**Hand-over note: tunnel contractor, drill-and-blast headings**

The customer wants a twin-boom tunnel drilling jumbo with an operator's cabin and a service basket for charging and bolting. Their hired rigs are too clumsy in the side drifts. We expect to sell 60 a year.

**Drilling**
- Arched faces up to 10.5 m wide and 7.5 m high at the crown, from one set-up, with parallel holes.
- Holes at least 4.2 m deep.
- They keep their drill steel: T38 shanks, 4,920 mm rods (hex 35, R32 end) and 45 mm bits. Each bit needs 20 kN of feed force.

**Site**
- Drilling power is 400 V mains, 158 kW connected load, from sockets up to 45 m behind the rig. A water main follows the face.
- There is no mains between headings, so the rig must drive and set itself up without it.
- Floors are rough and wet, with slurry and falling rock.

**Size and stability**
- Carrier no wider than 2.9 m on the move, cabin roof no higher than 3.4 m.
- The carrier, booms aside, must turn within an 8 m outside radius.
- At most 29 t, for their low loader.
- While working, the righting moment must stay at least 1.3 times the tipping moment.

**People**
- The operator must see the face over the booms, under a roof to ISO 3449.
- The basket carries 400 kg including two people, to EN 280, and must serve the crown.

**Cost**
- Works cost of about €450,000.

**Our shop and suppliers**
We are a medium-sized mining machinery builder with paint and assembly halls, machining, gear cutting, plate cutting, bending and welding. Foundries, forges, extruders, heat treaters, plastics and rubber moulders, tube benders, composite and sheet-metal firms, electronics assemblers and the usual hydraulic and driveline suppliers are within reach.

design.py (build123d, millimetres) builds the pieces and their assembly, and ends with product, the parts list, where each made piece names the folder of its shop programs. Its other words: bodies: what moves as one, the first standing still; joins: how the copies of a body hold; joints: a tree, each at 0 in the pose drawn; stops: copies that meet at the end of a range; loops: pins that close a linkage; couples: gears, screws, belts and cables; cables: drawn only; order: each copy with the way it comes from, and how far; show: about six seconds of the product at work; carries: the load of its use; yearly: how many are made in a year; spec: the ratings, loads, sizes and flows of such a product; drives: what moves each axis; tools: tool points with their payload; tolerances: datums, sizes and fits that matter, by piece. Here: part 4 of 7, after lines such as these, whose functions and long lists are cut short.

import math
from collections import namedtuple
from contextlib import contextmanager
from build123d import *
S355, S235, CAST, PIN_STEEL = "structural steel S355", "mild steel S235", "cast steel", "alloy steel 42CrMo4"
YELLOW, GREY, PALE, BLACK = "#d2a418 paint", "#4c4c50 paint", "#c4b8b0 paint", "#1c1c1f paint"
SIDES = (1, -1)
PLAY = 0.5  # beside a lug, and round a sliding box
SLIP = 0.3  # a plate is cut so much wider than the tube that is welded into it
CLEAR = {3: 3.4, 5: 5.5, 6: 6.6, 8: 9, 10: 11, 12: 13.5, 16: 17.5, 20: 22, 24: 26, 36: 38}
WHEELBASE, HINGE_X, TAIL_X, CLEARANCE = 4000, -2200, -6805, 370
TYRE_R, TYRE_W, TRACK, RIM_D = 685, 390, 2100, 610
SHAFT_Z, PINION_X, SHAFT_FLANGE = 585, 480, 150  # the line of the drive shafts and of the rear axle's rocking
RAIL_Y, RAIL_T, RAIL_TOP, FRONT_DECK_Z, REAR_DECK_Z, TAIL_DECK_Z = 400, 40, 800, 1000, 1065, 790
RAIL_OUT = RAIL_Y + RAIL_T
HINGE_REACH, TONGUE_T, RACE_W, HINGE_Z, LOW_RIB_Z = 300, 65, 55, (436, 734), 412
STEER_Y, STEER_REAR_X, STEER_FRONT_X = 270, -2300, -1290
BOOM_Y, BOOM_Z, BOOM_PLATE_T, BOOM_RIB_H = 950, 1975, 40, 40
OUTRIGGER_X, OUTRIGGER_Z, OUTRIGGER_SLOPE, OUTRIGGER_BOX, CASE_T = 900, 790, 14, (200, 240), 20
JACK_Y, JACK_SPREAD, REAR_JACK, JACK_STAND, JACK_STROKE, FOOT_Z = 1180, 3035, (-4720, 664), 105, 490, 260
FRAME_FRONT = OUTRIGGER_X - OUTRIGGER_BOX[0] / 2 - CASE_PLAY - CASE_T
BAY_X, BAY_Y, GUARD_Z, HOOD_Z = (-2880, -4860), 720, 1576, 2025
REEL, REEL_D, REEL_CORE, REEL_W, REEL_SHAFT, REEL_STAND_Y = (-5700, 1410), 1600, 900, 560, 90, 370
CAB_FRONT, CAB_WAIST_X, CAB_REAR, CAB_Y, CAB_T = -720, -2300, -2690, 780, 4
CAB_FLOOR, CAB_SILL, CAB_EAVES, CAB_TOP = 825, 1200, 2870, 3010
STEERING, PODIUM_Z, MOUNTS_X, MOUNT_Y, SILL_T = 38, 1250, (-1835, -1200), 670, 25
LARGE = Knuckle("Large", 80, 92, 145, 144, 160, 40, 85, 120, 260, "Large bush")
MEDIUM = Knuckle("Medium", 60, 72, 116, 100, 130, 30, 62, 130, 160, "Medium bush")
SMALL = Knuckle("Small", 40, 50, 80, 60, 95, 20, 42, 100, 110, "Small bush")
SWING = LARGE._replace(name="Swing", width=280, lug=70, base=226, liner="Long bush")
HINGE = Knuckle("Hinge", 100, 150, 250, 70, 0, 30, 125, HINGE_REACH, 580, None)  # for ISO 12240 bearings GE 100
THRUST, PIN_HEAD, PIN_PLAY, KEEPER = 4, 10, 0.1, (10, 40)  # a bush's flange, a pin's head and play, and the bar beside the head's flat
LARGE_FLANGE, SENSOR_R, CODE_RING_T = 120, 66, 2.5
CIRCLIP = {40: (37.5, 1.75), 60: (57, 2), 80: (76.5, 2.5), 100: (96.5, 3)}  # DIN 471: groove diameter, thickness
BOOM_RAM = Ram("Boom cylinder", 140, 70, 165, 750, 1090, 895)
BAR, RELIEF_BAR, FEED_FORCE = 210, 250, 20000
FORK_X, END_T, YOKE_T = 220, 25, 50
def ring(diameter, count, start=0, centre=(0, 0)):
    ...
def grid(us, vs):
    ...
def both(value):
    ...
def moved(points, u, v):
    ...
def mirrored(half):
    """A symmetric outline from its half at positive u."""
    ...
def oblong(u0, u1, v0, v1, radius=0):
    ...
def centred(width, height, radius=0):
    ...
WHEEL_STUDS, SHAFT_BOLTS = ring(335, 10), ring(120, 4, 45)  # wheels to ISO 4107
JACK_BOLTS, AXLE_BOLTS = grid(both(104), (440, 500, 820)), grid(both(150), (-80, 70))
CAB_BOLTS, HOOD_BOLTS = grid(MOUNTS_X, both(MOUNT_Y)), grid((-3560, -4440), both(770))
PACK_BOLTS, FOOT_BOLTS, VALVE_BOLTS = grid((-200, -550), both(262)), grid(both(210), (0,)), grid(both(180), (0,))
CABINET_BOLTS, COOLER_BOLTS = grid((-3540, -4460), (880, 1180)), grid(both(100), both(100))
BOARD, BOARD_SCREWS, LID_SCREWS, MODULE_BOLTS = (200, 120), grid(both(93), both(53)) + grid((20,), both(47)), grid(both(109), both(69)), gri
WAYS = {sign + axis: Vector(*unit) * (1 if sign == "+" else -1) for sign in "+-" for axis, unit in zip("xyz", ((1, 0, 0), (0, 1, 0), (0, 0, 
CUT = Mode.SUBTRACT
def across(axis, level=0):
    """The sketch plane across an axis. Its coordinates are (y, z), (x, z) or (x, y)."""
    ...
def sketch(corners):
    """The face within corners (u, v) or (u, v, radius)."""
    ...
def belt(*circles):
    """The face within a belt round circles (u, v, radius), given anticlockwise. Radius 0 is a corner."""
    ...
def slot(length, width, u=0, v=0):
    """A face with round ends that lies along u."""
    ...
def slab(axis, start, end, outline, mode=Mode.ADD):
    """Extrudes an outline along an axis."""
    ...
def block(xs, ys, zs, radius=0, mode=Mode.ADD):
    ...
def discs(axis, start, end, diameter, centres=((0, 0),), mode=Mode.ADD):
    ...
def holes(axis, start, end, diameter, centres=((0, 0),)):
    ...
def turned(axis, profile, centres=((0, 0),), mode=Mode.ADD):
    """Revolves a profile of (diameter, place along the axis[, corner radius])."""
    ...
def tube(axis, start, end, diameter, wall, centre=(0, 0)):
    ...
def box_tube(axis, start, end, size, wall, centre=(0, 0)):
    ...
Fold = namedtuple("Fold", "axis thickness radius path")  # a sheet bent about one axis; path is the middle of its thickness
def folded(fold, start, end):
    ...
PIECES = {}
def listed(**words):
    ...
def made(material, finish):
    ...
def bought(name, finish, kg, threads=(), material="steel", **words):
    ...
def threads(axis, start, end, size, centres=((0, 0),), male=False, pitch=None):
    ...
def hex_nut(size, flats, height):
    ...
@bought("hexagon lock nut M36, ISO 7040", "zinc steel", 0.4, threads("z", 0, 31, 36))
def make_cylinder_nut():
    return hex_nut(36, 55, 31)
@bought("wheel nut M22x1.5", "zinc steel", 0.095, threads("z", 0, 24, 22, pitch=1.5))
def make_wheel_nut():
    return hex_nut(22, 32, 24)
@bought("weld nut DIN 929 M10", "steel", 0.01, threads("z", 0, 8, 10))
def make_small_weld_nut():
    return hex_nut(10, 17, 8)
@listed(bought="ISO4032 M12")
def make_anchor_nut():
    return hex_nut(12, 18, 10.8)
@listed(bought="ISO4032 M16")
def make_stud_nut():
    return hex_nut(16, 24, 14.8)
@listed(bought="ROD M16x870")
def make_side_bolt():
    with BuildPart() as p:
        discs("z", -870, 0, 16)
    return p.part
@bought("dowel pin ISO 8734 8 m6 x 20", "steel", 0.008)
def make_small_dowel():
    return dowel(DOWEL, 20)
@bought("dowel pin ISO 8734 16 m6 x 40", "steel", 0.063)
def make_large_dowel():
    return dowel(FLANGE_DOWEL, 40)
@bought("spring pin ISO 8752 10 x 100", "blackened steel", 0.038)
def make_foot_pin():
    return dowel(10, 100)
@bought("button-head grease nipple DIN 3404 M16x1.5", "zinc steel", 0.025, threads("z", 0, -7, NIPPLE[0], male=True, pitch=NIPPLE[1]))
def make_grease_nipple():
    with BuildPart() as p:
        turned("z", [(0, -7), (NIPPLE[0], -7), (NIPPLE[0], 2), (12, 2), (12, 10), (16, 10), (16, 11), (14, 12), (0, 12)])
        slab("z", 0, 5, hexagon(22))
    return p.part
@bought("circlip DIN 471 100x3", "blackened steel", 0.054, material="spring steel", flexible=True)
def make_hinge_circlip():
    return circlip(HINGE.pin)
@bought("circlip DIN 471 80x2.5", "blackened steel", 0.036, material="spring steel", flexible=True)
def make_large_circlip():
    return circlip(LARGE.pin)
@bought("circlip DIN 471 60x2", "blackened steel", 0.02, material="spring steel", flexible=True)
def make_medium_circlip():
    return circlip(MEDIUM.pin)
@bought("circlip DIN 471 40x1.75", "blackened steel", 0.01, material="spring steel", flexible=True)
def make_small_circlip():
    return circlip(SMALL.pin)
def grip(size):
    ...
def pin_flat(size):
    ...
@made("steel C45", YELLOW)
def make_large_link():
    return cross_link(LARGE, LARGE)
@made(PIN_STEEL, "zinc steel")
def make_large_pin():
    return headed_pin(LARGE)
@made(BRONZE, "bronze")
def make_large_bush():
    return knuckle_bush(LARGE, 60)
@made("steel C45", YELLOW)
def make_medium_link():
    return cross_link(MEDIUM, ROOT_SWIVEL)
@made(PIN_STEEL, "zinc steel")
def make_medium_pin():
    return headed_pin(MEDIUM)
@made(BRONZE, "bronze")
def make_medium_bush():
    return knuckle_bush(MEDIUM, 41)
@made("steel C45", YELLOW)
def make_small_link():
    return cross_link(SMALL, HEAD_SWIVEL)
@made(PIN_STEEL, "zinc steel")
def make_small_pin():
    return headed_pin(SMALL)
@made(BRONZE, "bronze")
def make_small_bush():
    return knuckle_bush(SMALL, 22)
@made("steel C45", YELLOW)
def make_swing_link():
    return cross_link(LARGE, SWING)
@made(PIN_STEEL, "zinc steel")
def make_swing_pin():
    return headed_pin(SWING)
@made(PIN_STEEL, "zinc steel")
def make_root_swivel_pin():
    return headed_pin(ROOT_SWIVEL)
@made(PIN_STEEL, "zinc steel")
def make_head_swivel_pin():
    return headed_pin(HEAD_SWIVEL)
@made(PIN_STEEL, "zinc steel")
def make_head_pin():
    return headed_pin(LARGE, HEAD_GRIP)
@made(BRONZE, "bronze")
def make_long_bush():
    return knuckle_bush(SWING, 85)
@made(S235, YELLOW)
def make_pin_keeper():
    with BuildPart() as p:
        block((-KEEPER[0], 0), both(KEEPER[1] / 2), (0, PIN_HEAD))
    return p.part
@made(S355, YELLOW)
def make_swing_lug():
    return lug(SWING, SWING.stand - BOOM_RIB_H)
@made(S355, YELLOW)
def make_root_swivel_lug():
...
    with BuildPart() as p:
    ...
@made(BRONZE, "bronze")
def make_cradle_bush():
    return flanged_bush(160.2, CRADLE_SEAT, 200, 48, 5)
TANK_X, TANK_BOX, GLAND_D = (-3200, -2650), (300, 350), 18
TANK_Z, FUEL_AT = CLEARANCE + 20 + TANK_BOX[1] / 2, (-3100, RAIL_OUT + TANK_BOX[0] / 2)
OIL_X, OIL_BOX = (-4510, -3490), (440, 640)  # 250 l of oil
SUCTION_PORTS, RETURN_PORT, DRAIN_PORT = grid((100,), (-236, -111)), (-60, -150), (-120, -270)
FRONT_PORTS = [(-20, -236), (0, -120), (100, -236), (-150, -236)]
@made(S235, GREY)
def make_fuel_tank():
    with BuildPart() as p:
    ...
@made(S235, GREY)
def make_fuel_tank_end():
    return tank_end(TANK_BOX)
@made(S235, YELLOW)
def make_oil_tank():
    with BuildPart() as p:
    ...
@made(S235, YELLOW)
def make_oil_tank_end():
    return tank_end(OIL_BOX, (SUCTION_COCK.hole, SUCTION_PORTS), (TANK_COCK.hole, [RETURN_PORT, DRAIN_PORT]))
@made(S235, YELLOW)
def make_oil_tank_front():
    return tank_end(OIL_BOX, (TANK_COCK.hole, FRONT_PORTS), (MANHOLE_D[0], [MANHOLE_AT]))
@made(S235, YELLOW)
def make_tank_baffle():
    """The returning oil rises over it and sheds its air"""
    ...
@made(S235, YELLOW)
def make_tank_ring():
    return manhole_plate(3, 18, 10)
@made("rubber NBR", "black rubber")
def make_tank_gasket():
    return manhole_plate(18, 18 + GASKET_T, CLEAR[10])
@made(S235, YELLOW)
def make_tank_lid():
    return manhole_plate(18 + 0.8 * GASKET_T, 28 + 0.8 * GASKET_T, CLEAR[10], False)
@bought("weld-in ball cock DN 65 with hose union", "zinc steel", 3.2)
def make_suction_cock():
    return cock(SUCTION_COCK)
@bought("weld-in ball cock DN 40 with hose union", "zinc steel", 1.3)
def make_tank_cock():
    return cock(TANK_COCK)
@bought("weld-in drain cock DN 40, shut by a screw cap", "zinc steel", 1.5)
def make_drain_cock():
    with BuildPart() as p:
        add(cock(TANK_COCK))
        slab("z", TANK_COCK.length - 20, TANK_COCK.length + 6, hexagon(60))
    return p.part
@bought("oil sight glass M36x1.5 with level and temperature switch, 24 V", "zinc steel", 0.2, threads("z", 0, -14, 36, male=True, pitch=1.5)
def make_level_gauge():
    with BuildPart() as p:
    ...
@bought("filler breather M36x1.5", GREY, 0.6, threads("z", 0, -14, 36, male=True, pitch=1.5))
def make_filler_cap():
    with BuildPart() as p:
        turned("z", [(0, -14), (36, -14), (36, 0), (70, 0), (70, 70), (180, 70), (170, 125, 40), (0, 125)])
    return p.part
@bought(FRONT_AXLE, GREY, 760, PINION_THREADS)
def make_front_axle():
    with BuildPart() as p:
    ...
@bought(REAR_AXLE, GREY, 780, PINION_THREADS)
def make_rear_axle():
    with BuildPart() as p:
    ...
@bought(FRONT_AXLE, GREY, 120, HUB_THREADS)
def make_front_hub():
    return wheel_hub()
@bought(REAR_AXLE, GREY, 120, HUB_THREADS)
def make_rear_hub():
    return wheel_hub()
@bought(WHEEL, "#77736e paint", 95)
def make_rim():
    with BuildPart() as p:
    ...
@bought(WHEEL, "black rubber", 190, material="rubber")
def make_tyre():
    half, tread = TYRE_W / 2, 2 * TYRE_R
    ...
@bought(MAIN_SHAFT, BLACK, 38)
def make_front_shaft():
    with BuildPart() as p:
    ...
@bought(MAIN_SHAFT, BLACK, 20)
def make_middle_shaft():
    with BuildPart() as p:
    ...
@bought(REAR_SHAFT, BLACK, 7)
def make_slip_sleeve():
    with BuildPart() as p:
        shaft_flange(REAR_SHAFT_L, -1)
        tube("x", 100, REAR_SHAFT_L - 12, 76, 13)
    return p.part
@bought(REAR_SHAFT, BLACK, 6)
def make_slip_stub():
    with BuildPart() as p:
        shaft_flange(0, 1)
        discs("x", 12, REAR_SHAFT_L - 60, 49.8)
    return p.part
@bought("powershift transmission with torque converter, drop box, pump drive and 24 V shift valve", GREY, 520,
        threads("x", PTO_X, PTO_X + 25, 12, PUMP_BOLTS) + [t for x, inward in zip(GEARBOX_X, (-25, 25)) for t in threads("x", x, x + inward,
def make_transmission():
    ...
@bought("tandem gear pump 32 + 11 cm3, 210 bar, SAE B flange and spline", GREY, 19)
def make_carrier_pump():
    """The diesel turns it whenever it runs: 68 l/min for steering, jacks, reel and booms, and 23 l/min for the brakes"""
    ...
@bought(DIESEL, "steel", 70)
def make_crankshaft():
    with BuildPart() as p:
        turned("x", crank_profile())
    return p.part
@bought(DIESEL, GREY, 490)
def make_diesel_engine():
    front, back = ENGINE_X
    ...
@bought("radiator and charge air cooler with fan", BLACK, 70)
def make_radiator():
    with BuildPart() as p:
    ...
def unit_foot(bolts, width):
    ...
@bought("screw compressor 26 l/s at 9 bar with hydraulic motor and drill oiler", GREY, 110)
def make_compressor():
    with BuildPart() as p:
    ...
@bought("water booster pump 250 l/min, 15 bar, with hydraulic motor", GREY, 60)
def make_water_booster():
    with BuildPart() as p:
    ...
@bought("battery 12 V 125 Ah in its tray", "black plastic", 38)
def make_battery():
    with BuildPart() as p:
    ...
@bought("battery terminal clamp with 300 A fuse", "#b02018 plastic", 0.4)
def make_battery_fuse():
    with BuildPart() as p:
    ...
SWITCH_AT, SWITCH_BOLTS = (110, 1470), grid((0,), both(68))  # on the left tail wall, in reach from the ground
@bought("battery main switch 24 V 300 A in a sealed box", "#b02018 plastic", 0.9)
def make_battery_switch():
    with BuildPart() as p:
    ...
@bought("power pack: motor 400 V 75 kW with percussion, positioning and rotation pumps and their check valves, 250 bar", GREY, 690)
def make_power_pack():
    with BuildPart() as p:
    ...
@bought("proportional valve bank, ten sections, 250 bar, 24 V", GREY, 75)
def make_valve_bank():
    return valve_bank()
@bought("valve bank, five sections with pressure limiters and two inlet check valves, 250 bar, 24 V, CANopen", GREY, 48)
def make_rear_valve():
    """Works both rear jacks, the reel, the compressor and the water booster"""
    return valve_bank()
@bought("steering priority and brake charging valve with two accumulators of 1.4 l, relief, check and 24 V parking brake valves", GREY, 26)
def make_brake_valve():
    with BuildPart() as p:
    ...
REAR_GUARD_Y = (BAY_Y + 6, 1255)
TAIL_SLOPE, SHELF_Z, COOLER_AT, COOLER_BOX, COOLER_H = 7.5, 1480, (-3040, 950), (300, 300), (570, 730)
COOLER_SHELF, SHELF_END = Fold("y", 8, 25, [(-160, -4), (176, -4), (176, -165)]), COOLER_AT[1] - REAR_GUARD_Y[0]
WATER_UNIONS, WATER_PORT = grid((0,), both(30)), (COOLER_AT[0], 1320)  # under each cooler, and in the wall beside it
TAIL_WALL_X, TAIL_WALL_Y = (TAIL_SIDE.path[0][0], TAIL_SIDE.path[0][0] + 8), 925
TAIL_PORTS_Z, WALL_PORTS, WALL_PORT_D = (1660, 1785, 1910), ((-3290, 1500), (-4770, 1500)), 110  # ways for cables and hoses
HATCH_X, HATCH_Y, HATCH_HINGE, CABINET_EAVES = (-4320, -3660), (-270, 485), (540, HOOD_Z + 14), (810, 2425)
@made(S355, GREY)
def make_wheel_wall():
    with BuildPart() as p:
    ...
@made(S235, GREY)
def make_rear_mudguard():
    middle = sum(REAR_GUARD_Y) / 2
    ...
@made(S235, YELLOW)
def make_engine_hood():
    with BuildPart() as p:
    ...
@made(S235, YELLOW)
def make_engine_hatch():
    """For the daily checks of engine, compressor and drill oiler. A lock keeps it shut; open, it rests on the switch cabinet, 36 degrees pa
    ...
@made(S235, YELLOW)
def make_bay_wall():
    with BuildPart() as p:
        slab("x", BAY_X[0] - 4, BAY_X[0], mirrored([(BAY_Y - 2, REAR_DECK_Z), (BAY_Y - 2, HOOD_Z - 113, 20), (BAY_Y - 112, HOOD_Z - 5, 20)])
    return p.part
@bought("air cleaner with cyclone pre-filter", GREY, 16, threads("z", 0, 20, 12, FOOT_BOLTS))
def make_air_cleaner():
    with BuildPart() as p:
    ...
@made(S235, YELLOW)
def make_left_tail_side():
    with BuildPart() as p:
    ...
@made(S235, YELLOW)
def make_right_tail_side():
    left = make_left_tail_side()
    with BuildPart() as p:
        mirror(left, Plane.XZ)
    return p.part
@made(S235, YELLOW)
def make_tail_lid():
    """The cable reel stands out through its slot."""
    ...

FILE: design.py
@made(S235, YELLOW)
def make_tail_wall():
    """It stays on the frame with its cables and hoses when the tail hood is lifted off."""
    with BuildPart() as p:
        slab("x", *TAIL_WALL_X, oblong(*both(195), TAIL_DECK_Z, HOOD_Z - 6))
        holes("x", *TAIL_WALL_X, WALL_PORT_D, grid((0,), TAIL_PORTS_Z))
        holes("x", *TAIL_WALL_X, 8, moved(SWITCH_BOLTS, *SWITCH_AT))
    return p.part


def grommet(hole, bore):
    """A rubber bush that is pushed into a cable's hole below z = 0."""
    with BuildPart() as p:
        turned("z", [(bore, -8), (hole - 1, -8), (hole + 0.1, -6), (hole + 0.1, 0), (hole + 6, 0), (hole + 6, 2), (bore, 2)])
    return p.part


@bought("push-in rubber grommet 110 x 102", "black rubber", 0.02, material="rubber EPDM")
def make_wall_grommet():
    return grommet(WALL_PORT_D, 102)


@bought("push-in rubber grommet 18 x 15", "black rubber", 0.002, material="rubber EPDM")
def make_small_grommet():
    return grommet(GLAND_D, 15)


@made(S235, YELLOW)
def make_hood_tab():
    with BuildPart() as p:
        slab("z", 0, 15, [(-25, -30, 10), (35, -30), (35, 30), (-25, 30, 10)])
        holes("z", 0, 15, 12)
    return p.part


@made(S235, YELLOW)
def make_cooler_shelf():
    with BuildPart() as p:
        folded(COOLER_SHELF, *both(SHELF_END))
        holes("z", -COOLER_SHELF.thickness, 0, CLEAR[12], COOLER_BOLTS)
        holes("z", -COOLER_SHELF.thickness, 0, 46, [(x, y) for y, x in WATER_UNIONS])
    return p.part


@made(S235, GREY)
def make_ladder():
    with BuildPart() as p:
        slab("x", SHELF_END, SHELF_END + 12, oblong(-160, 160, -980, 0, 20))
        for z in (-930, -630, -330):
            slab("x", SHELF_END, SHELF_END + 12, oblong(-120, 120, z, z + 250, 25), CUT)
    return p.part


@bought("stainless water-cooled oil cooler 50 kW with 16 micron return filter, in its housing", YELLOW, 85, threads("z", 0, 25, 12, COOLER_BOLTS))
def make_oil_cooler():
    """The flushing water runs through it on its way to the drills."""
    (width, depth), (eaves, top) = COOLER_BOX, COOLER_H
    with BuildPart() as p:
        slab("z", 0, eaves, centred(width, depth, 30))
        slab("x", *both(width / 2 + 10), mirrored([(depth / 2, eaves), (depth / 2 + 20, eaves + 20), (depth / 2 + 20, top, 50)]))
        for x, side in grid((-80, 0, 80), SIDES):
            block((x - 25, x + 25), (side * (depth / 2 - 12), side * depth / 2), (70, eaves - 60), mode=CUT)
        discs("z", -30, 0, 42, WATER_UNIONS)
        holes("z", 0, 25, 12, COOLER_BOLTS)
    return p.part


@bought("switch cabinet 400 V 158 kW: main switch, fuses, two star-delta starters, overload and earth fault relays, 8 kVA transformer, charger", YELLOW, 380)
def make_switch_cabinet():
    roof = CABINET_EAVES[1] - 15
    with BuildPart() as p:
        block((-3500, -4500), (820, 1235), (GUARD_Z, GUARD_Z + 8), 15)
        block((-3580, -4420), (820, 1235), (GUARD_Z + 8, roof), 12)
        block((-3565, -4435), (CABINET_EAVES[0], 1255), (roof, CABINET_EAVES[1]), 15)
        for x in (-3790, -4210):
            slab("y", 1235, 1247, oblong(x - 195, x + 195, GUARD_Z + 45, roof - 30, 12))
        discs("y", 1247, 1265, 55, [(-3700, 2150), (-3930, 1950), (-4070, 1950)])
        holes("z", GUARD_Z, GUARD_Z + 8, CLEAR[10], CABINET_BOLTS)
    return p.part


# ---------------------------------------------------------------- cable reel, about its axis

# The trailing cable goes in through the core, and bends on 220 through a slot into the shaft's bore of 76
REEL_SHAFT_WALL, MAINS_D, REEL_ENTRY_Y, REEL_ENTRY_D, REEL_BEND, REEL_SLOT, REEL_SLOT_Y = 7, 67, -100, 90, 220, (230, 70), 20
BEARING_H, BEARING_FOOT, REEL_BOLTS = 101.6, 33, grid(both(131), (REEL_STAND_Y, REEL_STAND_Y + 130))  # UCP 218


@made(S235, YELLOW)
def make_reel_flange():
    with BuildPart() as p:
        tube("y", -4, 4, REEL_D, (REEL_D - REEL_SHAFT - SLIP) / 2)
        for spoke in range(0, 360, 30):
            inner, outer = ([ring(d, 1, spoke + turn)[0] for turn in both(12.5)] for d in (REEL_CORE + 80, REEL_D - 70))
            slab("y", -4, 4, [(*corner, 15) for corner in inner + outer[::-1]], CUT)
    return p.part


@made(S235, YELLOW)
def make_reel_core():
    with BuildPart() as p:
        tube("y", *both(REEL_W / 2), REEL_CORE, 6)
        holes("z", 0, REEL_CORE, REEL_ENTRY_D, [(0, REEL_ENTRY_Y)])
    return p.part


@made(S355, "steel")
def make_reel_shaft():
    """The trailing cable runs through it to the slip ring"""
    with BuildPart() as p:
        tube("y", *both(REEL_STAND_Y + 120), REEL_SHAFT, REEL_SHAFT_WALL)
        slab("z", 0, REEL_SHAFT, slot(*REEL_SLOT, REEL_SLOT_Y).rotate(Axis.Z, 90), CUT)
    return p.part


@bought("trailing cable 4 x 150 mm2, 67 across, 60 m", "black rubber", 510, material="rubber")
def make_trailing_cable():
    lay = REEL_W / 8
    crowns = [corner for k in range(8) for corner in ((1340, (k - 4) * lay + 20), (1340, (k - 3) * lay - 20), (1270, (k - 3) * lay))]
    with BuildPart() as p:
        turned("y", [(REEL_CORE, -REEL_W / 2), (1270, -REEL_W / 2), *crowns, (REEL_CORE, REEL_W / 2)])
    return p.part


@made(S355, GREY)
def make_reel_stand():
    with BuildPart() as p:
        box_tube("z", TAIL_DECK_Z - REEL[1], -BEARING_H - 20, (140, 80), 8, (0, REEL_STAND_Y))
    return p.part


@made(S355, GREY)
def make_reel_table():
    with BuildPart() as p:
        block(both(168), (REEL_STAND_Y - 55, REEL_STAND_Y + 175), (-BEARING_H - 20, -BEARING_H), 15)
        holes("z", -BEARING_H - 20, -BEARING_H, 20, REEL_BOLTS)
    return p.part


def pedestal(y):
    foot = BEARING_FOOT - BEARING_H
    block(both(163), (y - 44, y + 44), (-BEARING_H, foot), 10)
    slab("y", y - 30, y + 30, belt((-98, foot, 0), (98, foot, 0), (0, 0, 98)))
    holes("z", -BEARING_H, foot, CLEAR[20], grid(both(131), (y,)))


@bought("pillow block UCP 218", GREY, 13)
def make_pillow_block():
    with BuildPart() as p:
        pedestal(REEL_STAND_Y)
        holes("y", 0, 500, REEL_SHAFT + 0.1)
    return p.part


REEL_DRIVE = "hollow-shaft hydraulic gear motor 900 Nm with brake"


@bought(REEL_DRIVE, GREY, 36)
def make_reel_motor():
    y = REEL_STAND_Y + 130
    with BuildPart() as p:
        pedestal(y)
        discs("y", y - 70, y + 220, 160)
        holes("y", y - 70, y, 120.2)
    return p.part


@bought(REEL_DRIVE, "steel", 3)
def make_reel_motor_sleeve():
    with BuildPart() as p:
        tube("y", REEL_STAND_Y + 45, REEL_STAND_Y + 129.8, 120, (120 - REEL_SHAFT + 0.04) / 2)
    return p.part


@bought("slip ring, four poles, 400 V 315 A", GREY, 34)
def make_slip_ring():
    y = REEL_STAND_Y + 130
    with BuildPart() as p:
        pedestal(y)
        turned("y", [(0, y - 70), (128, y - 70), (128, y + 60), (220, y + 60), (220, y + 310), (200, y + 320), (0, y + 320)])
        holes("y", y - 70, y - 9.8, REEL_SHAFT + 0.2)
    return p.part


# ---------------------------------------------------------------- cabin

CAB_IN = CAB_Y - CAB_T
CAB_PAN = Fold("y", 6, 20, [(CAB_FRONT - 8, CAB_SILL), (-1080, CAB_FLOOR + 3), (-2080, CAB_FLOOR + 3), (CAB_WAIST_X + 2.6, CAB_SILL - 4)])
# The cabin's rear corners are cut off along the engine bay's wall at full lock, 60 clear of it
CAB_CHEEK = (CAB_Y - CAB_T / 2, CAB_WAIST_X - 70)
CAB_CORNER = CAB_CHEEK[0] - (CAB_CHEEK[1] - CAB_REAR) / math.tan(math.radians(STEERING))
CAB_BACK = Fold("z", CAB_T, 20, [(x, y) for y, x in mirrored([(CAB_CHEEK[0], CAB_WAIST_X), CAB_CHEEK, (CAB_CORNER, CAB_REAR)])])
ROOF_PLAN = [(x, y) for y, x in mirrored([(CAB_Y + 45, CAB_FRONT + 70), (CAB_Y + 45, CAB_WAIST_X - 90), (CAB_CORNER + 7, CAB_REAR - 60)])]
ROOF_BAND = Fold("z", 3, 20, ROOF_PLAN)
WINDOW_Z, GLASS_T, GLASS_LAP = (1950, 2790), 8, 20
WINDSCREEN, QUARTER_LIGHT, QUARTER_Y = oblong(-320, 320, *WINDOW_Z, 70), oblong(-175, 175, *WINDOW_Z, 70), 555
DOOR_X, DOORWAY, QUARTER_X = -1560, oblong(-310, 310, CAB_FLOOR + 60, 2790, 50), -970
DOOR_LIGHT = oblong(-250, 250, -370, 370, 60)
DOOR_LIGHTS_Z, DOOR_HINGE, DOOR_HINGES_Z, LATCH_AT = (1470, 2380), (DOOR_X + 350, CAB_Y + 14), (1150, 1800), (DOOR_X - 270, 1925)
SEAT_AT, DESK_AT, DESK_Y, FLOOR_PORT_X = -1800, -1230, 250, -1450
SEAT_BOLTS = [(x, y + along) for x, y in ((SEAT_AT, 0), *grid((DESK_AT,), both(DESK_Y))) for along, _ in FOOT_BOLTS]
PODIUM = Fold("x", 8, 30, mirrored([(520, CAB_FLOOR + 6), (520, PODIUM_Z - 4)]))
CAB_FACETS = [Pos(CAB_REAR, 0, 0) * Rot(0, 0, 180)] + [
    Pos((CAB_CHEEK[1] + CAB_REAR) / 2, side * (CAB_CHEEK[0] + CAB_CORNER) / 2, 0) * Rot(0, 0, side * (180 - STEERING)) for side in SIDES]


@made(S235, GREY)
def make_cab_floor():
    with BuildPart() as p:
        folded(CAB_PAN, *both(CAB_IN))
        holes("z", CAB_FLOOR, CAB_FLOOR + 6, CLEAR[16], CAB_BOLTS)
        holes("z", CAB_FLOOR, CAB_FLOOR + 6, WALL_PORT_D, [(FLOOR_PORT_X, 0)])
    return p.part


@made(S235, GREY)
def make_cab_podium():
    """Sets the operator's eye at 2,540, above the boom console and its hose bulkheads"""
    with BuildPart() as p:
        folded(PODIUM, -2000, -1100)
        holes("z", PODIUM_Z - 8, PODIUM_Z, 12, SEAT_BOLTS)
        holes("z", PODIUM_Z - 8, PODIUM_Z, WALL_PORT_D, grid((DESK_AT,), both(DESK_Y)))
    return p.part


@made(S355, GREY)
def make_cab_sill():
    """Two pillars stand on it, each beside a mount"""
    faces = (CAB_FLOOR + 6, CAB_FLOOR + 6 + SILL_T)
    with BuildPart() as p:
        block((-1990, -1130), both(CAB_IN - MOUNT_Y), faces)
        holes("z", *faces, CLEAR[16], grid(MOUNTS_X, (0,)))
    return p.part


@made(S355, GREY)
def make_cab_shelf():
    with BuildPart() as p:
        slab("z", RAIL_TOP - 25, RAIL_TOP, mirrored([(60, RAIL_OUT), (60, MOUNT_Y + 55, 30)]))
        holes("z", RAIL_TOP - 25, RAIL_TOP, 16, [(0, MOUNT_Y)])
    return p.part


@made(S355, GREY)
def make_shelf_gusset():
    top = RAIL_TOP - 25
    with BuildPart() as p:
        slab("x", -10, 10, [(RAIL_OUT, top - 115), (RAIL_OUT + 20, top - 115), (MOUNT_Y - 25, top - 15), (MOUNT_Y - 25, top), (RAIL_OUT, top)])
    return p.part


@made(S235, YELLOW)
def make_cab_side():
    with BuildPart() as p:
        slab("y", *both(CAB_T / 2), [(CAB_FRONT - CAB_T, CAB_SILL - 15), (-1075, CAB_FLOOR - 10), (-2088, CAB_FLOOR - 10), (CAB_WAIST_X, CAB_SILL - 25),
                                     (CAB_WAIST_X, CAB_EAVES), (CAB_FRONT - CAB_T, CAB_EAVES)])
        for opening in (moved(DOORWAY, DOOR_X, 0), moved(QUARTER_LIGHT, QUARTER_X, 0)):
            slab("y", *both(CAB_T), opening, CUT)
    return p.part


@made(S235, YELLOW)
def make_cab_front():
    with BuildPart() as p:
        slab("x", CAB_FRONT - CAB_T, CAB_FRONT, oblong(-CAB_Y, CAB_Y, CAB_SILL - 15, CAB_EAVES))
        for opening in (WINDSCREEN, moved(QUARTER_LIGHT, QUARTER_Y, 0), moved(QUARTER_LIGHT, -QUARTER_Y, 0)):
            slab("x", CAB_FRONT - CAB_T, CAB_FRONT, opening, CUT)
    return p.part


@made(S235, YELLOW)
def make_cab_back():
    with BuildPart() as p:
        folded(CAB_BACK, CAB_SILL, CAB_EAVES)
        extrude([facet * (across("x") * sketch(QUARTER_LIGHT)) for facet in CAB_FACETS], CAB_T, both=True, mode=CUT)
    return p.part


@made(S235, GREY)
def make_cab_soffit():
    with BuildPart() as p:
        slab("z", CAB_SILL - 6, CAB_SILL, [(x, y) for y, x in mirrored([(CAB_Y, CAB_WAIST_X), (CAB_Y, CAB_WAIST_X - 75), (CAB_CORNER + 2, CAB_REAR - 4)])])
    return p.part


@made(S355, GREY)
def make_cab_pillar():
    with BuildPart() as p:
        box_tube("z", CAB_FLOOR + 6 + SILL_T, CAB_EAVES, (80, 60), 6)
    return p.part


@made(S355, GREY)
def make_roof_plate():
    """Two of them, with the band between, are the roof that bears falling rock."""
    with BuildPart() as p:
        slab("z", 0, 6, [(x, y, 20) for y, x in mirrored([(CAB_Y + 55, CAB_FRONT + 85), (CAB_Y + 55, CAB_WAIST_X - 95), (CAB_CORNER + 12, CAB_REAR - 70)])])
    return p.part


@made(S235, GREY)
def make_roof_band():
    with BuildPart() as p:
        folded(ROOF_BAND, CAB_EAVES + 6, CAB_TOP - 6)
    return p.part


@made(S235, GREY)
def make_roof_brow():
    with BuildPart() as p:
        block((CAB_FRONT + 70, CAB_FRONT + 76), both(CAB_Y + 47), (CAB_EAVES + 6, CAB_TOP - 6))
    return p.part

@made(S235, YELLOW)
def make_door():
    with BuildPart() as p:
        slab("y", *both(CAB_T / 2), oblong(DOOR_X - 335, DOOR_HINGE[0] - 30, CAB_FLOOR + 35, 2815, 30))
        for z in DOOR_LIGHTS_Z:
            slab("y", *both(CAB_T), moved(DOOR_LIGHT, DOOR_X, z), CUT)
        holes("y", *both(CAB_T), 20 + SLIP, [LATCH_AT])
    return p.part


WELD_HINGE, SOCKET_H = "weld-on hinge 22 x 115 with a 14 pin, captive by an M12 nut", 32
HINGE_SHOULDER = SOCKET_H + 0.3
DOOR_SWING = 120  # a door opens until its foot rests on the mudguard


@bought(WELD_HINGE, GREY, 0.25, threads("z", HINGE_SHOULDER, 45, 12, male=True))
def make_hinge_post():
    with BuildPart() as p:
        turned("z", [(0, -70), (22, -70), (22, -0.1), (13.9, -0.1), (13.9, HINGE_SHOULDER), (12, HINGE_SHOULDER), (12, 45), (0, 45)])
        block((0, 22), both(14), (-70, -0.1))
    return p.part


@bought(WELD_HINGE, GREY, 0.15)
def make_hinge_socket():
    with BuildPart() as p:
        discs("z", 0, SOCKET_H, 22)
        block((-50, 0), both(10), (0, SOCKET_H))
        holes("z", 0, SOCKET_H, 14)
    return p.part


@listed(bought="ISO4032 M12")
def make_hinge_nut():
    return hex_nut(12, 18, 10.8)


LATCH = "quarter-turn door lock M20x1.5 with its handle, detents and stops"


@bought(LATCH, "black plastic", 0.15, threads("z", 0, -12, 20, male=True, pitch=1.5))
def make_lock_case():
    with BuildPart() as p:
        turned("z", [(12.1, -12), (20, -12), (20, 0), (56, 0), (56, 8), (12.1, 8)])
    return p.part


@bought(LATCH, "black plastic", 0.35, threads("z", -17, -5, 6))
def make_door_handle():
    with BuildPart() as p:
        turned("z", [(0, -12.2), (12, -12.2), (12, 8.1), (24, 8.1), (24, 45), (0, 45)])
        block((-15, 130), both(13), (35, 52), 10)
        block(both(4), both(4), (-17, -12.2))
        holes("z", -17, -5, 6)
    return p.part


@bought("lock nut M20x1.5", "zinc steel", 0.015, threads("z", 0, 6, 20, pitch=1.5))
def make_lock_nut():
    return hex_nut(20, 27, 6)


@bought("cranked lock cam with inside lever, square 8", "zinc steel", 0.13)
def make_lock_cam():
    """Reaches 15 behind the edge of the doorway."""
    with BuildPart() as p:
        slab("y", -10, 10, [(90, -17.2), (90, -12.2), (-22, -12.2), (-30, -8.3), (-55, -8.3), (-55, -13.3), (-32, -13.3), (-24, -17.2)])
        block(both(4.05), both(4.05), (-17.2, -12.2), mode=CUT)
    return p.part


def pane(opening):
    """Bonded over its opening."""
    (u0, v0, radius), _, (u1, v1, _), _ = opening
    with BuildPart() as p:
        slab("x", 0, GLASS_T, oblong(u0 - GLASS_LAP, u1 + GLASS_LAP, v0 - GLASS_LAP, v1 + GLASS_LAP, radius + GLASS_LAP))
    return p.part


@bought("laminated safety glass 680 x 880 x 8", "clear", 12, material="glass")
def make_windscreen():
    return pane(WINDSCREEN)


@bought("laminated safety glass 390 x 880 x 8", "clear", 6.8, material="glass")
def make_quarter_light():
    return pane(QUARTER_LIGHT)


@bought("laminated safety glass 540 x 780 x 8", "clear", 8.3, material="glass")
def make_door_light():
    return pane(DOOR_LIGHT)


def window_rubber(opening):
    """Covers a pane's edge."""
    (u0, v0, radius), _, (u1, v1, _), _ = opening
    with BuildPart() as p:
        for lap, depth, mode in ((GLASS_LAP + 9, GLASS_T + 3, Mode.ADD), (GLASS_LAP, GLASS_T, CUT), (0, GLASS_T + 3, CUT)):
            slab("x", 0, depth, oblong(u0 - lap, u1 + lap, v0 - lap, v1 + lap, radius + lap), mode)
    return p.part


@bought("glazing rubber, endless, 3.0 m", "black rubber", 0.55, material="rubber EPDM")
def make_windscreen_rubber():
    return window_rubber(WINDSCREEN)


@bought("glazing rubber, endless, 2.4 m", "black rubber", 0.44, material="rubber EPDM")
def make_quarter_light_rubber():
    return window_rubber(QUARTER_LIGHT)


@bought("glazing rubber, endless, 2.5 m", "black rubber", 0.46, material="rubber EPDM")
def make_door_light_rubber():
    return window_rubber(DOOR_LIGHT)


@bought("cabin mount 90 x 25, rubber with a steel sleeve", "black rubber", 0.4, material="rubber")
def make_cab_mount():
    with BuildPart() as p:
        tube("z", RAIL_TOP, CAB_FLOOR, 90, 36.5)
    return p.part


@bought("sprung operator's seat", "black plastic", 35)
def make_seat():
    with BuildPart() as p:
        unit_foot(FOOT_BOLTS, 300)
        block(both(140), both(130), (15, 380), 30)
        slab("x", -180, 180, [(-260, 380, 30), (220, 380, 30), (320, 1100, 40), (210, 1110, 40), (130, 500, 50), (-260, 510, 45)])
    return p.part


@bought("operator's desk 24 V: CAN master, colour panel, two joysticks and stop button", GREY, 45)
def make_control_desk():
    with BuildPart() as p:
        unit_foot(FOOT_BOLTS, 200)
        block(both(90), both(70), (15, 850), 20)
        slab("x", -180, 180, [(-200, 850), (150, 850), (150, 920), (-110, 960), (-170, 1230), (-220, 1220)])
        discs("z", 920, 1060, 36, grid(both(130), (70,)))
        discs("z", 920, 965, 45, [(0, 90)])
    return p.part


DRIVING_COLUMN = "driving column: hydrostatic steering unit with its wheel, two-circuit brake pedal valve, throttle pedal and gear selector"
WHEEL_SEAT = Pos(0, 20, 720) * Rot(-20, 0, 0)


@bought(DRIVING_COLUMN, GREY, 32)
def make_driving_column():
    with BuildPart() as p:
        unit_foot(FOOT_BOLTS, 200)
        block(both(65), both(65), (15, 700), 20)
        for xs in ((-130, -70), (40, 130)):
            slab("x", *xs, [(70, 0), (260, 0), (260, 25), (90, 140), (70, 130)])
        with Locations(WHEEL_SEAT):
            Cylinder(40, 120)
            Cylinder(20.1, 20.2, mode=CUT)
            Cylinder(12.1, 120, mode=CUT)
    return p.part


@bought(DRIVING_COLUMN, "black plastic", 1.6)
def make_steering_wheel():
    with BuildPart() as p:
        turned("z", [(0, -10), (40, -10), (40, 10), (24, 10), (24, 70), (80, 80), (80, 112), (0, 112)])
        block(both(165), both(14), (94, 106))
        block(both(14), both(165), (94, 106))
        turned("z", oblong(304, 360, 86, 114, 12))
    return p.part


@made(S235, YELLOW)
def make_flood_arm():
    with BuildPart() as p:
        slab("z", 0, 15, belt((-420, -70, 0), (0, 0, 45), (-420, 70, 0)))
        holes("z", 0, 15, CLEAR[16])
    return p.part


@bought("flood lamp 230 V 1000 W", "#a8a8b4 paint", 7, threads("z", 0, -30, 16))
def make_flood_lamp():
    with BuildPart() as p:
        discs("z", -150, 0, 50)
        slab("y", -165, 165, [(90, -420), (90, -140), (-30, -140), (-90, -220, 30), (-90, -340, 30), (-30, -420)])
        slab("x", 80, 90, oblong(-145, 145, -400, -160, 15), CUT)
        holes("z", -30, 0, 16)
    return p.part


# ---------------------------------------------------------------- valve driver modules

LID, MODULE_H, BOARD_Z, BOARD_T, GASKET_T = (116, 76), 34, 16, 2.4, 3
BUS_SOCKETS, COIL_SOCKETS, SOCKET_D = grid((-85,), (-30, 0, 30)) + grid((85,), both(25)), grid((0,), both(47)), 16
SOCKET_SEAT, SOCKET_TOP = 5 + MODULE_H, 18 + MODULE_H


@made("aluminium 6061-T6", "aluminium")
def make_module_base():
    with BuildPart() as p:
        block(both(LID[0] + 23), both(LID[1] + 2), (0, 8), 8)
        holes("z", 0, 8, CLEAR[8], MODULE_BOLTS)
        holes("z", 0, 8, 5, LID_SCREWS)
        holes("z", 0, 8, 3, BOARD_SCREWS)
    return p.part


@made("rubber NBR", "black rubber")
def make_module_gasket():
    with BuildPart() as p:
        block(both(LID[0] + 1), both(LID[1] + 1), (8, 8 + GASKET_T), 8)
        slab("z", 8, 8 + GASKET_T, mirrored([(LID[0] - 17, 5 - LID[1]), (LID[0] - 5, 17 - LID[1]), (LID[0] - 5, LID[1] - 17), (LID[0] - 17, LID[1] - 5)]), CUT)
        holes("z", 8, 8 + GASKET_T, 9, LID_SCREWS)
    return p.part


@made("PA12", "black plastic")
def make_module_cover():
    """Its four feet stop it when the gasket and the sockets' seals are squeezed by a fifth. It lifts off once the plugs are drawn."""
    rim = 8 + 0.8 * GASKET_T
    with BuildPart() as p:
        block(both(LID[0]), both(LID[1]), (rim, 8 + MODULE_H), 8)
        block(both(LID[0] - 3), both(LID[1] - 3), (rim, 5 + MODULE_H), 5, CUT)
        discs("z", rim, 8 + MODULE_H, 12, LID_SCREWS)
        discs("z", 8, rim, 9, LID_SCREWS)
        holes("z", 8, 8 + MODULE_H, CLEAR[5], LID_SCREWS)
        holes("z", 5 + MODULE_H, 8 + MODULE_H, SOCKET_D + 0.6, BUS_SOCKETS + COIL_SOCKETS)
    return p.part


@made("FR4", "green plastic")
def make_driver_board():
    with BuildPart() as p:
        slab("z", 0, BOARD_T, centred(*BOARD))
        holes("z", 0, BOARD_T, 3.2, BOARD_SCREWS)
    return p.part


def board_socket():
    """Soldered upright on the board; a lead's moulded, keyed plug screws onto its neck."""
    with BuildPart() as p:
        discs("z", BOARD_Z + BOARD_T, SOCKET_SEAT, SOCKET_D + 7)
        discs("z", SOCKET_SEAT, SOCKET_TOP, SOCKET_D)
        block((SOCKET_D / 2 - 2, SOCKET_D), both(1.2), (SOCKET_TOP - 7, SOCKET_TOP), mode=CUT)
    return p.part


@bought("board socket M16, 5 poles, 7 A, IP67, with its panel seal", "zinc steel", 0.025)
def make_bus_socket():
    return board_socket()


@bought("board socket M16, 12 poles, 3 A, IP67, with its panel seal", "zinc steel", 0.025)
def make_coil_socket():
    return board_socket()


@bought("spacer sleeve 6 x 3.2 x 8", "white plastic", 0.001, material="PA6")
def make_board_spacer():
    with BuildPart() as p:
        tube("z", 8, BOARD_Z, 6, 1.4)
    return p.part


# ---------------------------------------------------------------- how pieces are put together

RIG = Rot(0, 0, -90)  # the rig drives toward -y
HERE, HALF_TURN, UPSIDE_DOWN, PIN_ALONG_Y = Pos(0, 0, 0), Rot(0, 0, 180), Rot(180, 0, 0), Rot(-90, 0, 0)
HEADS = {"+z": HERE, "-z": UPSIDE_DOWN, "+x": Rot(0, 90, 0), "-x": Rot(0, -90, 0), "+y": PIN_ALONG_Y, "-y": Rot(90, 0, 0)}
HAND, OUTWARD, FACING = {1: "left", -1: "right"}, {1: "+y", -1: "-y"}, {1: HERE, -1: HALF_TURN}
PLACES, BODIES, LINKS, STEPS = {}, {}, {}, [[]]
JOINS, JOINTS, STOPS, LOOPS, COUPLES, DRIVES, TOOLS, CABLES, FLOWS = ([] for _ in range(9))


def point(frame, *place):
    return list((frame * Pos(*place or (0, 0, 0))).position)


def heading(frame, way):
    return list((frame * Pos(WAYS.get(way) or Vector(way).normalized())).position - frame.position)


def step(copies, frame, way, travel):
    """way is a direction, or a list of moves from the place outward."""
    if not STEPS[-1]:
        STEPS[-1].append({"put": copies})
    elif isinstance(way, list):
        STEPS[-1].append({"put": copies, "path": [[Vector(move).length * v for v in heading(frame, move)] for move in way]})
    else:
        STEPS[-1].append({"put": copies, "from": heading(frame, way), "travel": travel})

class Link:
    """A rigid body and the frame in which its pieces are placed. Each call also writes the order of assembly."""

    def __init__(self, name, frame):
        self.name, self.frame = name, frame
        BODIES[name], LINKS[name] = [], self

    def joint(self, kind, name, at, axis, motion, pose, span, **words):
        child = Link(name + " link", self.frame * at * motion)
        limits = {"range": [round(end - pose, 3) for end in span]} if span else {}
        JOINTS.append({"name": name, "type": kind, "on": self.name, "moves": child.name, "at": point(self.frame * at), "axis": heading(self.frame * at, axis), **limits, **words})
        child.axis = name
        return child

    def hinge(self, name, at, axis, pose=0, span=None, **words):
        return self.joint("hinge", name, at, axis, Rot(*(WAYS[axis] * pose)), pose, span, **words)

    def slide(self, name, at, axis, pose=0, span=None, **words):
        return self.joint("slide", name, at, axis, Pos(WAYS[axis] * pose), pose, span, **words)

    def driven(self, by, rated, speed, brake=True, peak=None):
        """Rated at working pressure, peak at the relief valve's. A cylinder's "brake" is its load-holding valve"""
        DRIVES.append({"joint": self.axis, "by": list(by), "rated": round(rated), "peak": round(peak or rated * RELIEF_BAR / BAR), "speed": speed, "brake": brake})

    def copy(self, piece, at=HERE, **joins):
        PLACES.setdefault(piece, []).append(self.frame * at)
        name = f"{piece}-{len(PLACES[piece])}"
        BODIES[self.name].append(name)
        for how, others in joins.items():
            JOINS.extend([name, other, how] for other in ([others] if isinstance(others, str) else others))
        return name

    def put(self, piece, at=HERE, way="+z", travel=100, **joins):
        name = self.copy(piece, at, **joins)
        step([name], self.frame * at, way, travel)
        return name

    def bolts(self, size, way, level, centres, at=HERE, kind="Bolt", **how):
        """Screws whose heads look along way and bear at that level."""
        piece = f"{kind} {size}"
        PIECES[piece] = {"bought": f"{'ISO4017' if kind == 'Bolt' else 'ISO4762'} {size}"}
        self.fasten(piece, way, level, centres, at, int(size.partition("x")[2]) + 3, **how)

    def fasten(self, piece, way, level, centres=((0, 0),), at=HERE, travel=50, singly=False, then=()):
        seats = [at * Pos(across(way[1], level).from_local_coords(centre)) * HEADS[way] for centre in centres]
        names = [self.copy(piece, seat) for seat in seats]
        for batch in [[name] for name in names] if singly else [names]:
            step(batch, self.frame * at, [tuple(WAYS[way] * travel), *then] if then else way, travel)

    @contextmanager
    def group(self, name, way="+z", travel=500, at=HERE):
        """What is put within it is built aside, and then brought in as one."""
        STEPS.append([])
        yield
        steps = STEPS.pop()
        step(["@" + name], self.frame * at, way, travel)
        STEPS[-1].insert(-1, {"group": name, "steps": steps})


def keeper(link, size, at, seat):
    """The bar that lies against the flat of a pin's head."""
    link.put("Pin keeper", at * Pos(-pin_flat(size) - PLAY, 0, grip(size) / 2), travel=12, weld=seat)


def fork(link, size, at, base, piece=None, head=1, web=False):
    """Two lugs on a base, for a pin along z whose head lies on that side."""
    seats = [base] + ([link.put(size.name + " web", at, "+x", weld=base)] if web else [])
    lugs = {side: link.put(piece or size.name + " lug", at * Pos(0, 0, side * (grip(size) - size.lug) / 2), "+x", weld=seats) for side in SIDES}
    keeper(link, size, at * (HERE if head > 0 else UPSIDE_DOWN), lugs[head])


def bushes(link, size, at, seat, width=None):
    for end in (HERE, UPSIDE_DOWN):
        link.put(size.liner, at * end * Pos(0, 0, (width or size.width - 2 * THRUST) / 2), travel=size.width / 2, press=seat)


def pin(link, size, at, then=(), length=None, piece=None):
    length, head = length or grip(size), at * Pos(0, 0, grip(size) / 2)
    clip = next(kind.name for kind in (SMALL, MEDIUM, LARGE, HINGE) if kind.pin == size.pin) + " circlip"
    with link.group(f"pin {len(PLACES.get('Grease nipple', ())) + 1}", [(0, 0, length + 12), *then] if then else "+z", length + 12, head):
        name = link.put(piece or size.name + " pin", head)
        link.put("Grease nipple", head * Pos(0, 0, PIN_HEAD), travel=10)
    link.put(clip, head * Pos(0, 0, -length - 0.35 - CIRCLIP[size.pin][1]), "-z", 12, snap=name)


def dowels(link, piece, way, level, centres, seat, at=HERE):
    """Pressed halfway into a face that looks along way."""
    for centre in centres:
        link.put(piece, at * Pos(across(way[1], level).from_local_coords(centre)) * HEADS[way], travel=25, press=seat)


def sensor(link, size, at, width=None):
    """In the upper lug of a fork."""
    return link.put("Swing sensor" if size is SWING else "Angle sensor", at * Pos(-SENSOR_R, 0, (width or size.width) / 2 + PLAY + size.lug), travel=size.lug + 5)


def bushed_link(link, piece, size, other, way, upright=True, rings=()):
    """The other boss lies on the link's origin, upright or level. rings: the size and the place of each boss that a sensor reads."""
    at = Pos(size.offset, 0, 0) * HALF_TURN * (PIN_ALONG_Y if upright else HERE)
    with link.group(link.name, way, 250):
        forging = link.put(piece, at)
        bushes(link, size, at, forging)
        bushes(link, other, at * Pos(size.offset, 0, 0) * PIN_ALONG_Y, forging)
        for boss, place in rings:
            link.put("Code ring", place * Pos(0, 0, boss.width / 2 - THRUST), travel=10, glue=forging)


def strut(name, ram, size, link, seat, far_link, eye, way, side=1, gimbal=None, later=None):
    """A cylinder from a clevis at seat to a ball at eye; both pins lie along y. With a size for gimbal, a cross link swings about the seat's z.

    With a list for later, it is hung on far_link before link is there, and the pin at seat is entered in the list.
    """
    aim, base, ahead = ((link.frame * seat).inverse() * far_link.frame * eye).position, (link, gimbal, seat), later is not None
    if gimbal:
        link = link.hinge(name + " swivel", seat, "+z", math.degrees(math.atan2(aim.Y, aim.X)))
        seat, aim = Pos(size.offset, 0, 0), Vector(math.hypot(aim.X, aim.Y) - size.offset, 0, aim.Z)
    rise = math.atan2(aim.Z, aim.X)
    rod = link.hinge(name + " clevis", seat, "-y", math.degrees(rise))
    barrel = rod.slide(name + " stroke", HERE, "+x", aim.length, (ram.closed, ram.closed + ram.stroke))
    parts = [barrel.copy(ram.name + " barrel"), rod.copy(ram.name + " rod", HERE if side > 0 else UPSIDE_DOWN), far_link.copy(ram.name + " ball", eye * PIN_ALONG_Y)]
    lowered = [(0, 0, PIN_HEAD), (-900 * math.sin(rise), side * 900 * math.cos(rise), 0)] * (ram is BOOM_RAM)  # past its keeper, and plumb between two booms
    pins = [(rod, size, HEADS[OUTWARD[side]] * HALF_TURN, lowered)] + [base] * bool(gimbal)
    if gimbal and not ahead:
        bushed_link(link, size.name + " link", size, gimbal, "+x")
        pin(*pins.pop())
    step(parts, *((far_link.frame, way, 1200) if ahead else ((link if gimbal else rod).frame, way, 200)))
    pin(far_link, size, eye * HEADS[OUTWARD[side]] * HALF_TURN)
    if ahead:
        later.append(pins.pop())
    if ahead and gimbal:
        bushed_link(link, size.name + " link", size, gimbal, "-x")
    for place in pins:
        pin(*place)
    LOOPS.append({"between": [barrel.name, far_link.name], "type": "ball", "at": point(far_link.frame * eye), "axis": heading(far_link.frame * eye, "+y")})
    return parts[:2]


def inline(ram, barrel_link, barrel_at, rod_link, rod_at, way, travel):
    parts = [barrel_link.copy(ram.name + " barrel", barrel_at), rod_link.copy(ram.name + " rod", rod_at)]
    step(parts, barrel_link.frame * barrel_at, way, travel)
    return parts


# ---------------------------------------------------------------- carrier


def fit_wheels(link, end, at, way, travel):
    """The axle with its hubs."""
    hubs = {side: link.hinge(f"{HAND[side]} {end.lower()} wheel", at * Pos(0, side * TRACK / 2, 0), "+y") for side in SIDES}
    housing = link.copy(end + " axle", at * (HALF_TURN if end == "Front" else HERE))
    copies = [hub.copy(end + " hub", FACING[side] * Pos(0, -TRACK / 2, 0)) for side, hub in hubs.items()]
    step([housing, *copies], link.frame, way, travel)
    return hubs


def fit_jack(name, link, at):
    """Its plate looks toward -y of at."""
    leg = link.slide(name, at, "-z", 0, (0, JACK_STROKE))
    with link.group(name, "+y", 200, at):
        parts = [link.copy("Jack barrel", at), leg.copy("Jack rod")]
        step(parts, leg.frame, "+z", 100)
        foot = leg.joint("ball", name + " foot", Pos(0, 0, FOOT_Z + BALL_H), "+z", Pos(0, 0, -BALL_H), 0, both(9), slack=True)
        plate = foot.put("Jack foot", way="-z")
        for y, z in FOOT_PINS:
            foot.put("Foot pin", Pos(0, y, z) * HEADS["+x"], travel=120, press=plate)
    link.bolts("M20x45", "+y", END_T - JACK_STAND, JACK_BOLTS, at)
    leg.driven(parts, BAR / 10 * math.pi / 4 * JACK_BORE ** 2, 60)


def outrigger_frame(side):
    return Pos(OUTRIGGER_X, 0, OUTRIGGER_Z) * Rot(0, 0, 90 * side) * Rot(0, OUTRIGGER_SLOPE, 0)


def weld_hinge_webs(link, turn, y, wall):
    return [link.put("Hinge web", Pos(HINGE_X, side * y, 0) * FACING[turn], "+x", weld=wall) for side in SIDES]


def weld_steering_stops(link, turn, wall, rails):
    """The left rail comes first."""
    for side, rail in zip(SIDES, rails):
        link.put("Steering stop", Pos(HINGE_X, 0, SHAFT_Z) * FACING[turn] * (HERE if side == turn else UPSIDE_DOWN), "+y", weld=[wall, rail])


def weld_front_frame(front):
    rails = [front.put("Front rail", Pos(0, -RAIL_Y - RAIL_T / 2, 0))]
    hinge_wall = front.put("Hinge wall", Pos(HINGE_X, 0, 0), "+y", weld=rails)
    webs = weld_hinge_webs(front, 1, HINGE_WEBS_Y[0], hinge_wall)
    steer_wall = front.put("Frame wall", Pos(STEER_WALL_X, 0, 0), "+y", weld=rails)
    for side in SIDES:
        fork(front, SMALL, Pos(STEER_FRONT_X, side * STEER_Y, SHAFT_Z) * HALF_TURN, steer_wall)
    decks = [front.put("Front deck", way="+y", weld=rails), front.put("Cab deck", weld=rails + webs + [hinge_wall, steer_wall]),
             front.put("Frame rib", Pos(FRONT_WALL_X + 25, 0, LOW_RIB_Z), "+y", weld=rails + webs + [hinge_wall])]
    rails.append(front.put("Front rail", Pos(0, RAIL_Y + RAIL_T / 2, 0), "+y", weld=decks + [hinge_wall, steer_wall]))
    for z in HINGE_Z:
        fork(front, HINGE, Pos(HINGE_X, 0, z) * HALF_TURN, hinge_wall, "Hinge cheek", 1 if z > SHAFT_Z else -1)
    weld_steering_stops(front, 1, hinge_wall, rails[::-1])
    cross_tube = front.put("Console tube", way="+y", travel=1700, weld=rails)
    face = front.put("Console face", way="+x", weld=rails)
    for side, rail in zip(SIDES, rails[::-1]):
        front.put("Console doubler", Pos(0, side * (RAIL_OUT + DOUBLER_T / 2), 0), OUTWARD[side], 850, weld=[rail, face, cross_tube])
    ribs = [front.put("Console rib", Pos(0, side * y, 0), OUTWARD[side], 450, weld=[face, cross_tube]) for y in (BOOM_Y - 150, BOOM_Y + 150) for side in SIDES]
    front.put("Console top", weld=ribs + rails)
    walls = [front.put("Outrigger wall", Pos(FRAME_FRONT + CASE_T / 2, 0, 0), "+x", weld=rails)]
    guides = {(side, up): front.put("Outrigger guide", outrigger_frame(side) * Pos(0, 0, up * (CASE_ROOF + CASE_T / 2)), OUTWARD[-side], weld=walls)
              for side in SIDES for up in SIDES}
    tie, nose = front.put("Outrigger tie", Pos(OUTRIGGER_X, 0, 0), weld=walls), 2 * OUTRIGGER_X - FRAME_FRONT
    walls.append(front.put("Outrigger wall", Pos(nose - CASE_T / 2, 0, 0), "+x", weld=[tie, *guides.values()]))
    for side, rail, rib in zip(SIDES, rails[::-1], ribs[2:]):
        front.put("Console cap", Pos(0, side * (CROSS_TUBE_Y + 3), 0), OUTWARD[side], weld=cross_tube)
        front.put("Tow eye", Pos(nose, side * 95, 800), "+x", weld=walls[1])
        front.put("Spread anchor", outrigger_frame(side) * Pos(SPREAD_X - END_T, 0, 0), weld=guides[side, 1])
        front.put("Axle seat", FACING[side] * Pos(0, AXLE_PAD_Y, 0), "-z", 500, weld=rail)
        for x in MOUNTS_X:
            at = Pos(x, 0, 0) * FACING[side]
            front.put("Shelf gusset", at, "+y", weld=[rail, front.put("Cab shelf", at, "+y", weld=rail)])
        arm = front.put("Step arm", Pos(-1555, 0, 0) * FACING[side], "+y", weld=rail)
        front.put("Front mudguard", Pos(0, side * 1025, 0), OUTWARD[side], 450, weld=[arm, rib])
        front.put("Lamp tab", Pos(620, side * (RAIL_OUT + 110), 930) * Rot(0, 0, 90 * side), "+x", weld=rail)


def weld_rear_frame(rear):
    wall = rear.put("Frame wall", Pos(REAR_WALL_X - 25, 0, 0))
    rails = [rear.put("Rear rail", Pos(0, side * (RAIL_Y + RAIL_T / 2), 0), OUTWARD[side], weld=wall) for side in SIDES]
    webs = weld_hinge_webs(rear, -1, HINGE_WEBS_Y[1], wall)
    weld_steering_stops(rear, -1, wall, rails)
    for z, way in ((LOW_RIB_Z, "-z"), (RAIL_TOP - 10, "+z")):
        rear.put("Frame rib", Pos(REAR_RIB_X, 0, z), way, 300, weld=rails + webs + [wall])
    eyes = [(Pos(STEER_REAR_X, side * STEER_Y, SHAFT_Z), "Steering tongue", "+x") for side in SIDES]
    eyes += [(Pos(HINGE_X, 0, z) * turn, "Hinge tongue", "+x") for z, turn in zip(HINGE_Z, (HERE, UPSIDE_DOWN))]
    tongues = [(at, rear.put(piece, at, way, weld=wall)) for at, piece, way in eyes]
    deck, tail = rear.put("Engine deck", weld=rails), rear.put("Tail deck", way="-x", weld=rails)
    bumper = rear.put("Bumper", way="-x", weld=rails + [tail])
    for z in (760, 890):
        rear.put("Hitch jaw", Pos(0, 0, z), "-x", weld=bumper)
    rear.put("Rear guard", weld=tail)
    bay_wall = rear.put("Bay wall", weld=deck)
    for side, rail in zip(SIDES, rails):
        reel, jack = Pos(REEL[0], 0, REEL[1]) * FACING[side], Pos(REAR_JACK[0], side * REAR_JACK[1], 0) * FACING[side]
        rear.put("Reel table", reel, weld=rear.put("Reel stand", reel, weld=tail))
        rear.put("Jack plate", jack, "+y", weld=rear.put("Jack stool", jack, "+y", weld=rail))
        rear.put("Lamp tab", Pos(TAIL_END - 110, side * 380, BUMPER_TOP + TAB_T) * HALF_TURN, weld=bumper)
        wheel_wall = rear.put("Wheel wall", Pos(0, side * (BAY_Y + 2), 0), weld=[deck, bay_wall])
        guard = rear.put("Rear mudguard", Pos(-WHEELBASE, side * sum(REAR_GUARD_Y) / 2, 0), OUTWARD[side], weld=wheel_wall)
        for x, y in HOOD_BOLTS + CABINET_BOLTS:
            if y * side > 0:
                rear.put("Small weld nut", Pos(x, y, GUARD_Z - 6) * UPSIDE_DOWN, travel=20, weld=guard)
        rear.put("Ladder", cooler_frame(side), "+x", weld=rear.put("Cooler shelf", Pos(cooler_frame(side).position), OUTWARD[side], weld=wheel_wall))
        rear.put("Tail wall", Pos(0, side * TAIL_WALL_Y, 0), weld=tail)
        weld_fuel_tank(rear, side, rail)
    weld_oil_tank(rear, guard)
    return rails, tongues


def cooler_frame(side):
    return Pos(COOLER_AT[0], side * COOLER_AT[1], SHELF_Z) * Rot(0, 0, 90 * side)


def fuel_tank_frame(side):
    return Pos(0, side * FUEL_AT[1], TANK_Z)


OIL_TANK_FRAME = Pos(0, -1025, GUARD_Z + OIL_BOX[1] / 2)
TANK_BACK, TANK_FRONT = OIL_TANK_FRAME * Pos(OIL_X[0] - 3, 0, 0), OIL_TANK_FRAME * Pos(OIL_X[1] + 3, 0, 0)


def weld_fuel_tank(rear, side, rail):
    at = fuel_tank_frame(side)
    with rear.group(f"{HAND[side]} fuel tank", "+x", 600):
        shell = rear.put("Fuel tank", at, weld=rail)
        rear.put("Fuel tank end", at * Pos(TANK_X[0] - 3, 0, 0), "-x", weld=shell)
        rear.put("Fuel tank end", at * Pos(TANK_X[1] + 3, 0, 0), "+x", weld=shell)


def weld_oil_tank(rear, guard):
    with rear.group("oil tank", "+z", 100):
        shell = rear.put("Oil tank", OIL_TANK_FRAME, weld=guard)
        rear.put("Tank baffle", OIL_TANK_FRAME * Pos(sum(OIL_X) / 2, 0, 0), "+x", 550, weld=shell)
        back, face = rear.put("Oil tank end", TANK_BACK, "-x", weld=shell), rear.put("Oil tank front", TANK_FRONT, "+x", weld=shell)
        rear.put("Tank ring", TANK_FRONT, "+x", weld=face)
        for centre in FRONT_PORTS:
            rear.put("Tank cock", TANK_FRONT * Pos(3, *centre) * HEADS["+x"], weld=face)
        for piece, centre in (*grid(["Suction cock"], SUCTION_PORTS), ("Tank cock", RETURN_PORT), ("Drain cock", DRAIN_PORT)):
            rear.put(piece, TANK_BACK * Pos(-3, *centre) * HEADS["-x"], weld=back)


def bolt_flange(link, way, level, height=SHAFT_Z):
    """A drive shaft's bolts are handed up beside it."""
    for side in SIDES:
        link.bolts("M12x30", way, level, [(y, z + height) for y, z in SHAFT_BOLTS if y * side > 0], then=[(0, side * 60, 0), (0, 0, -400)])
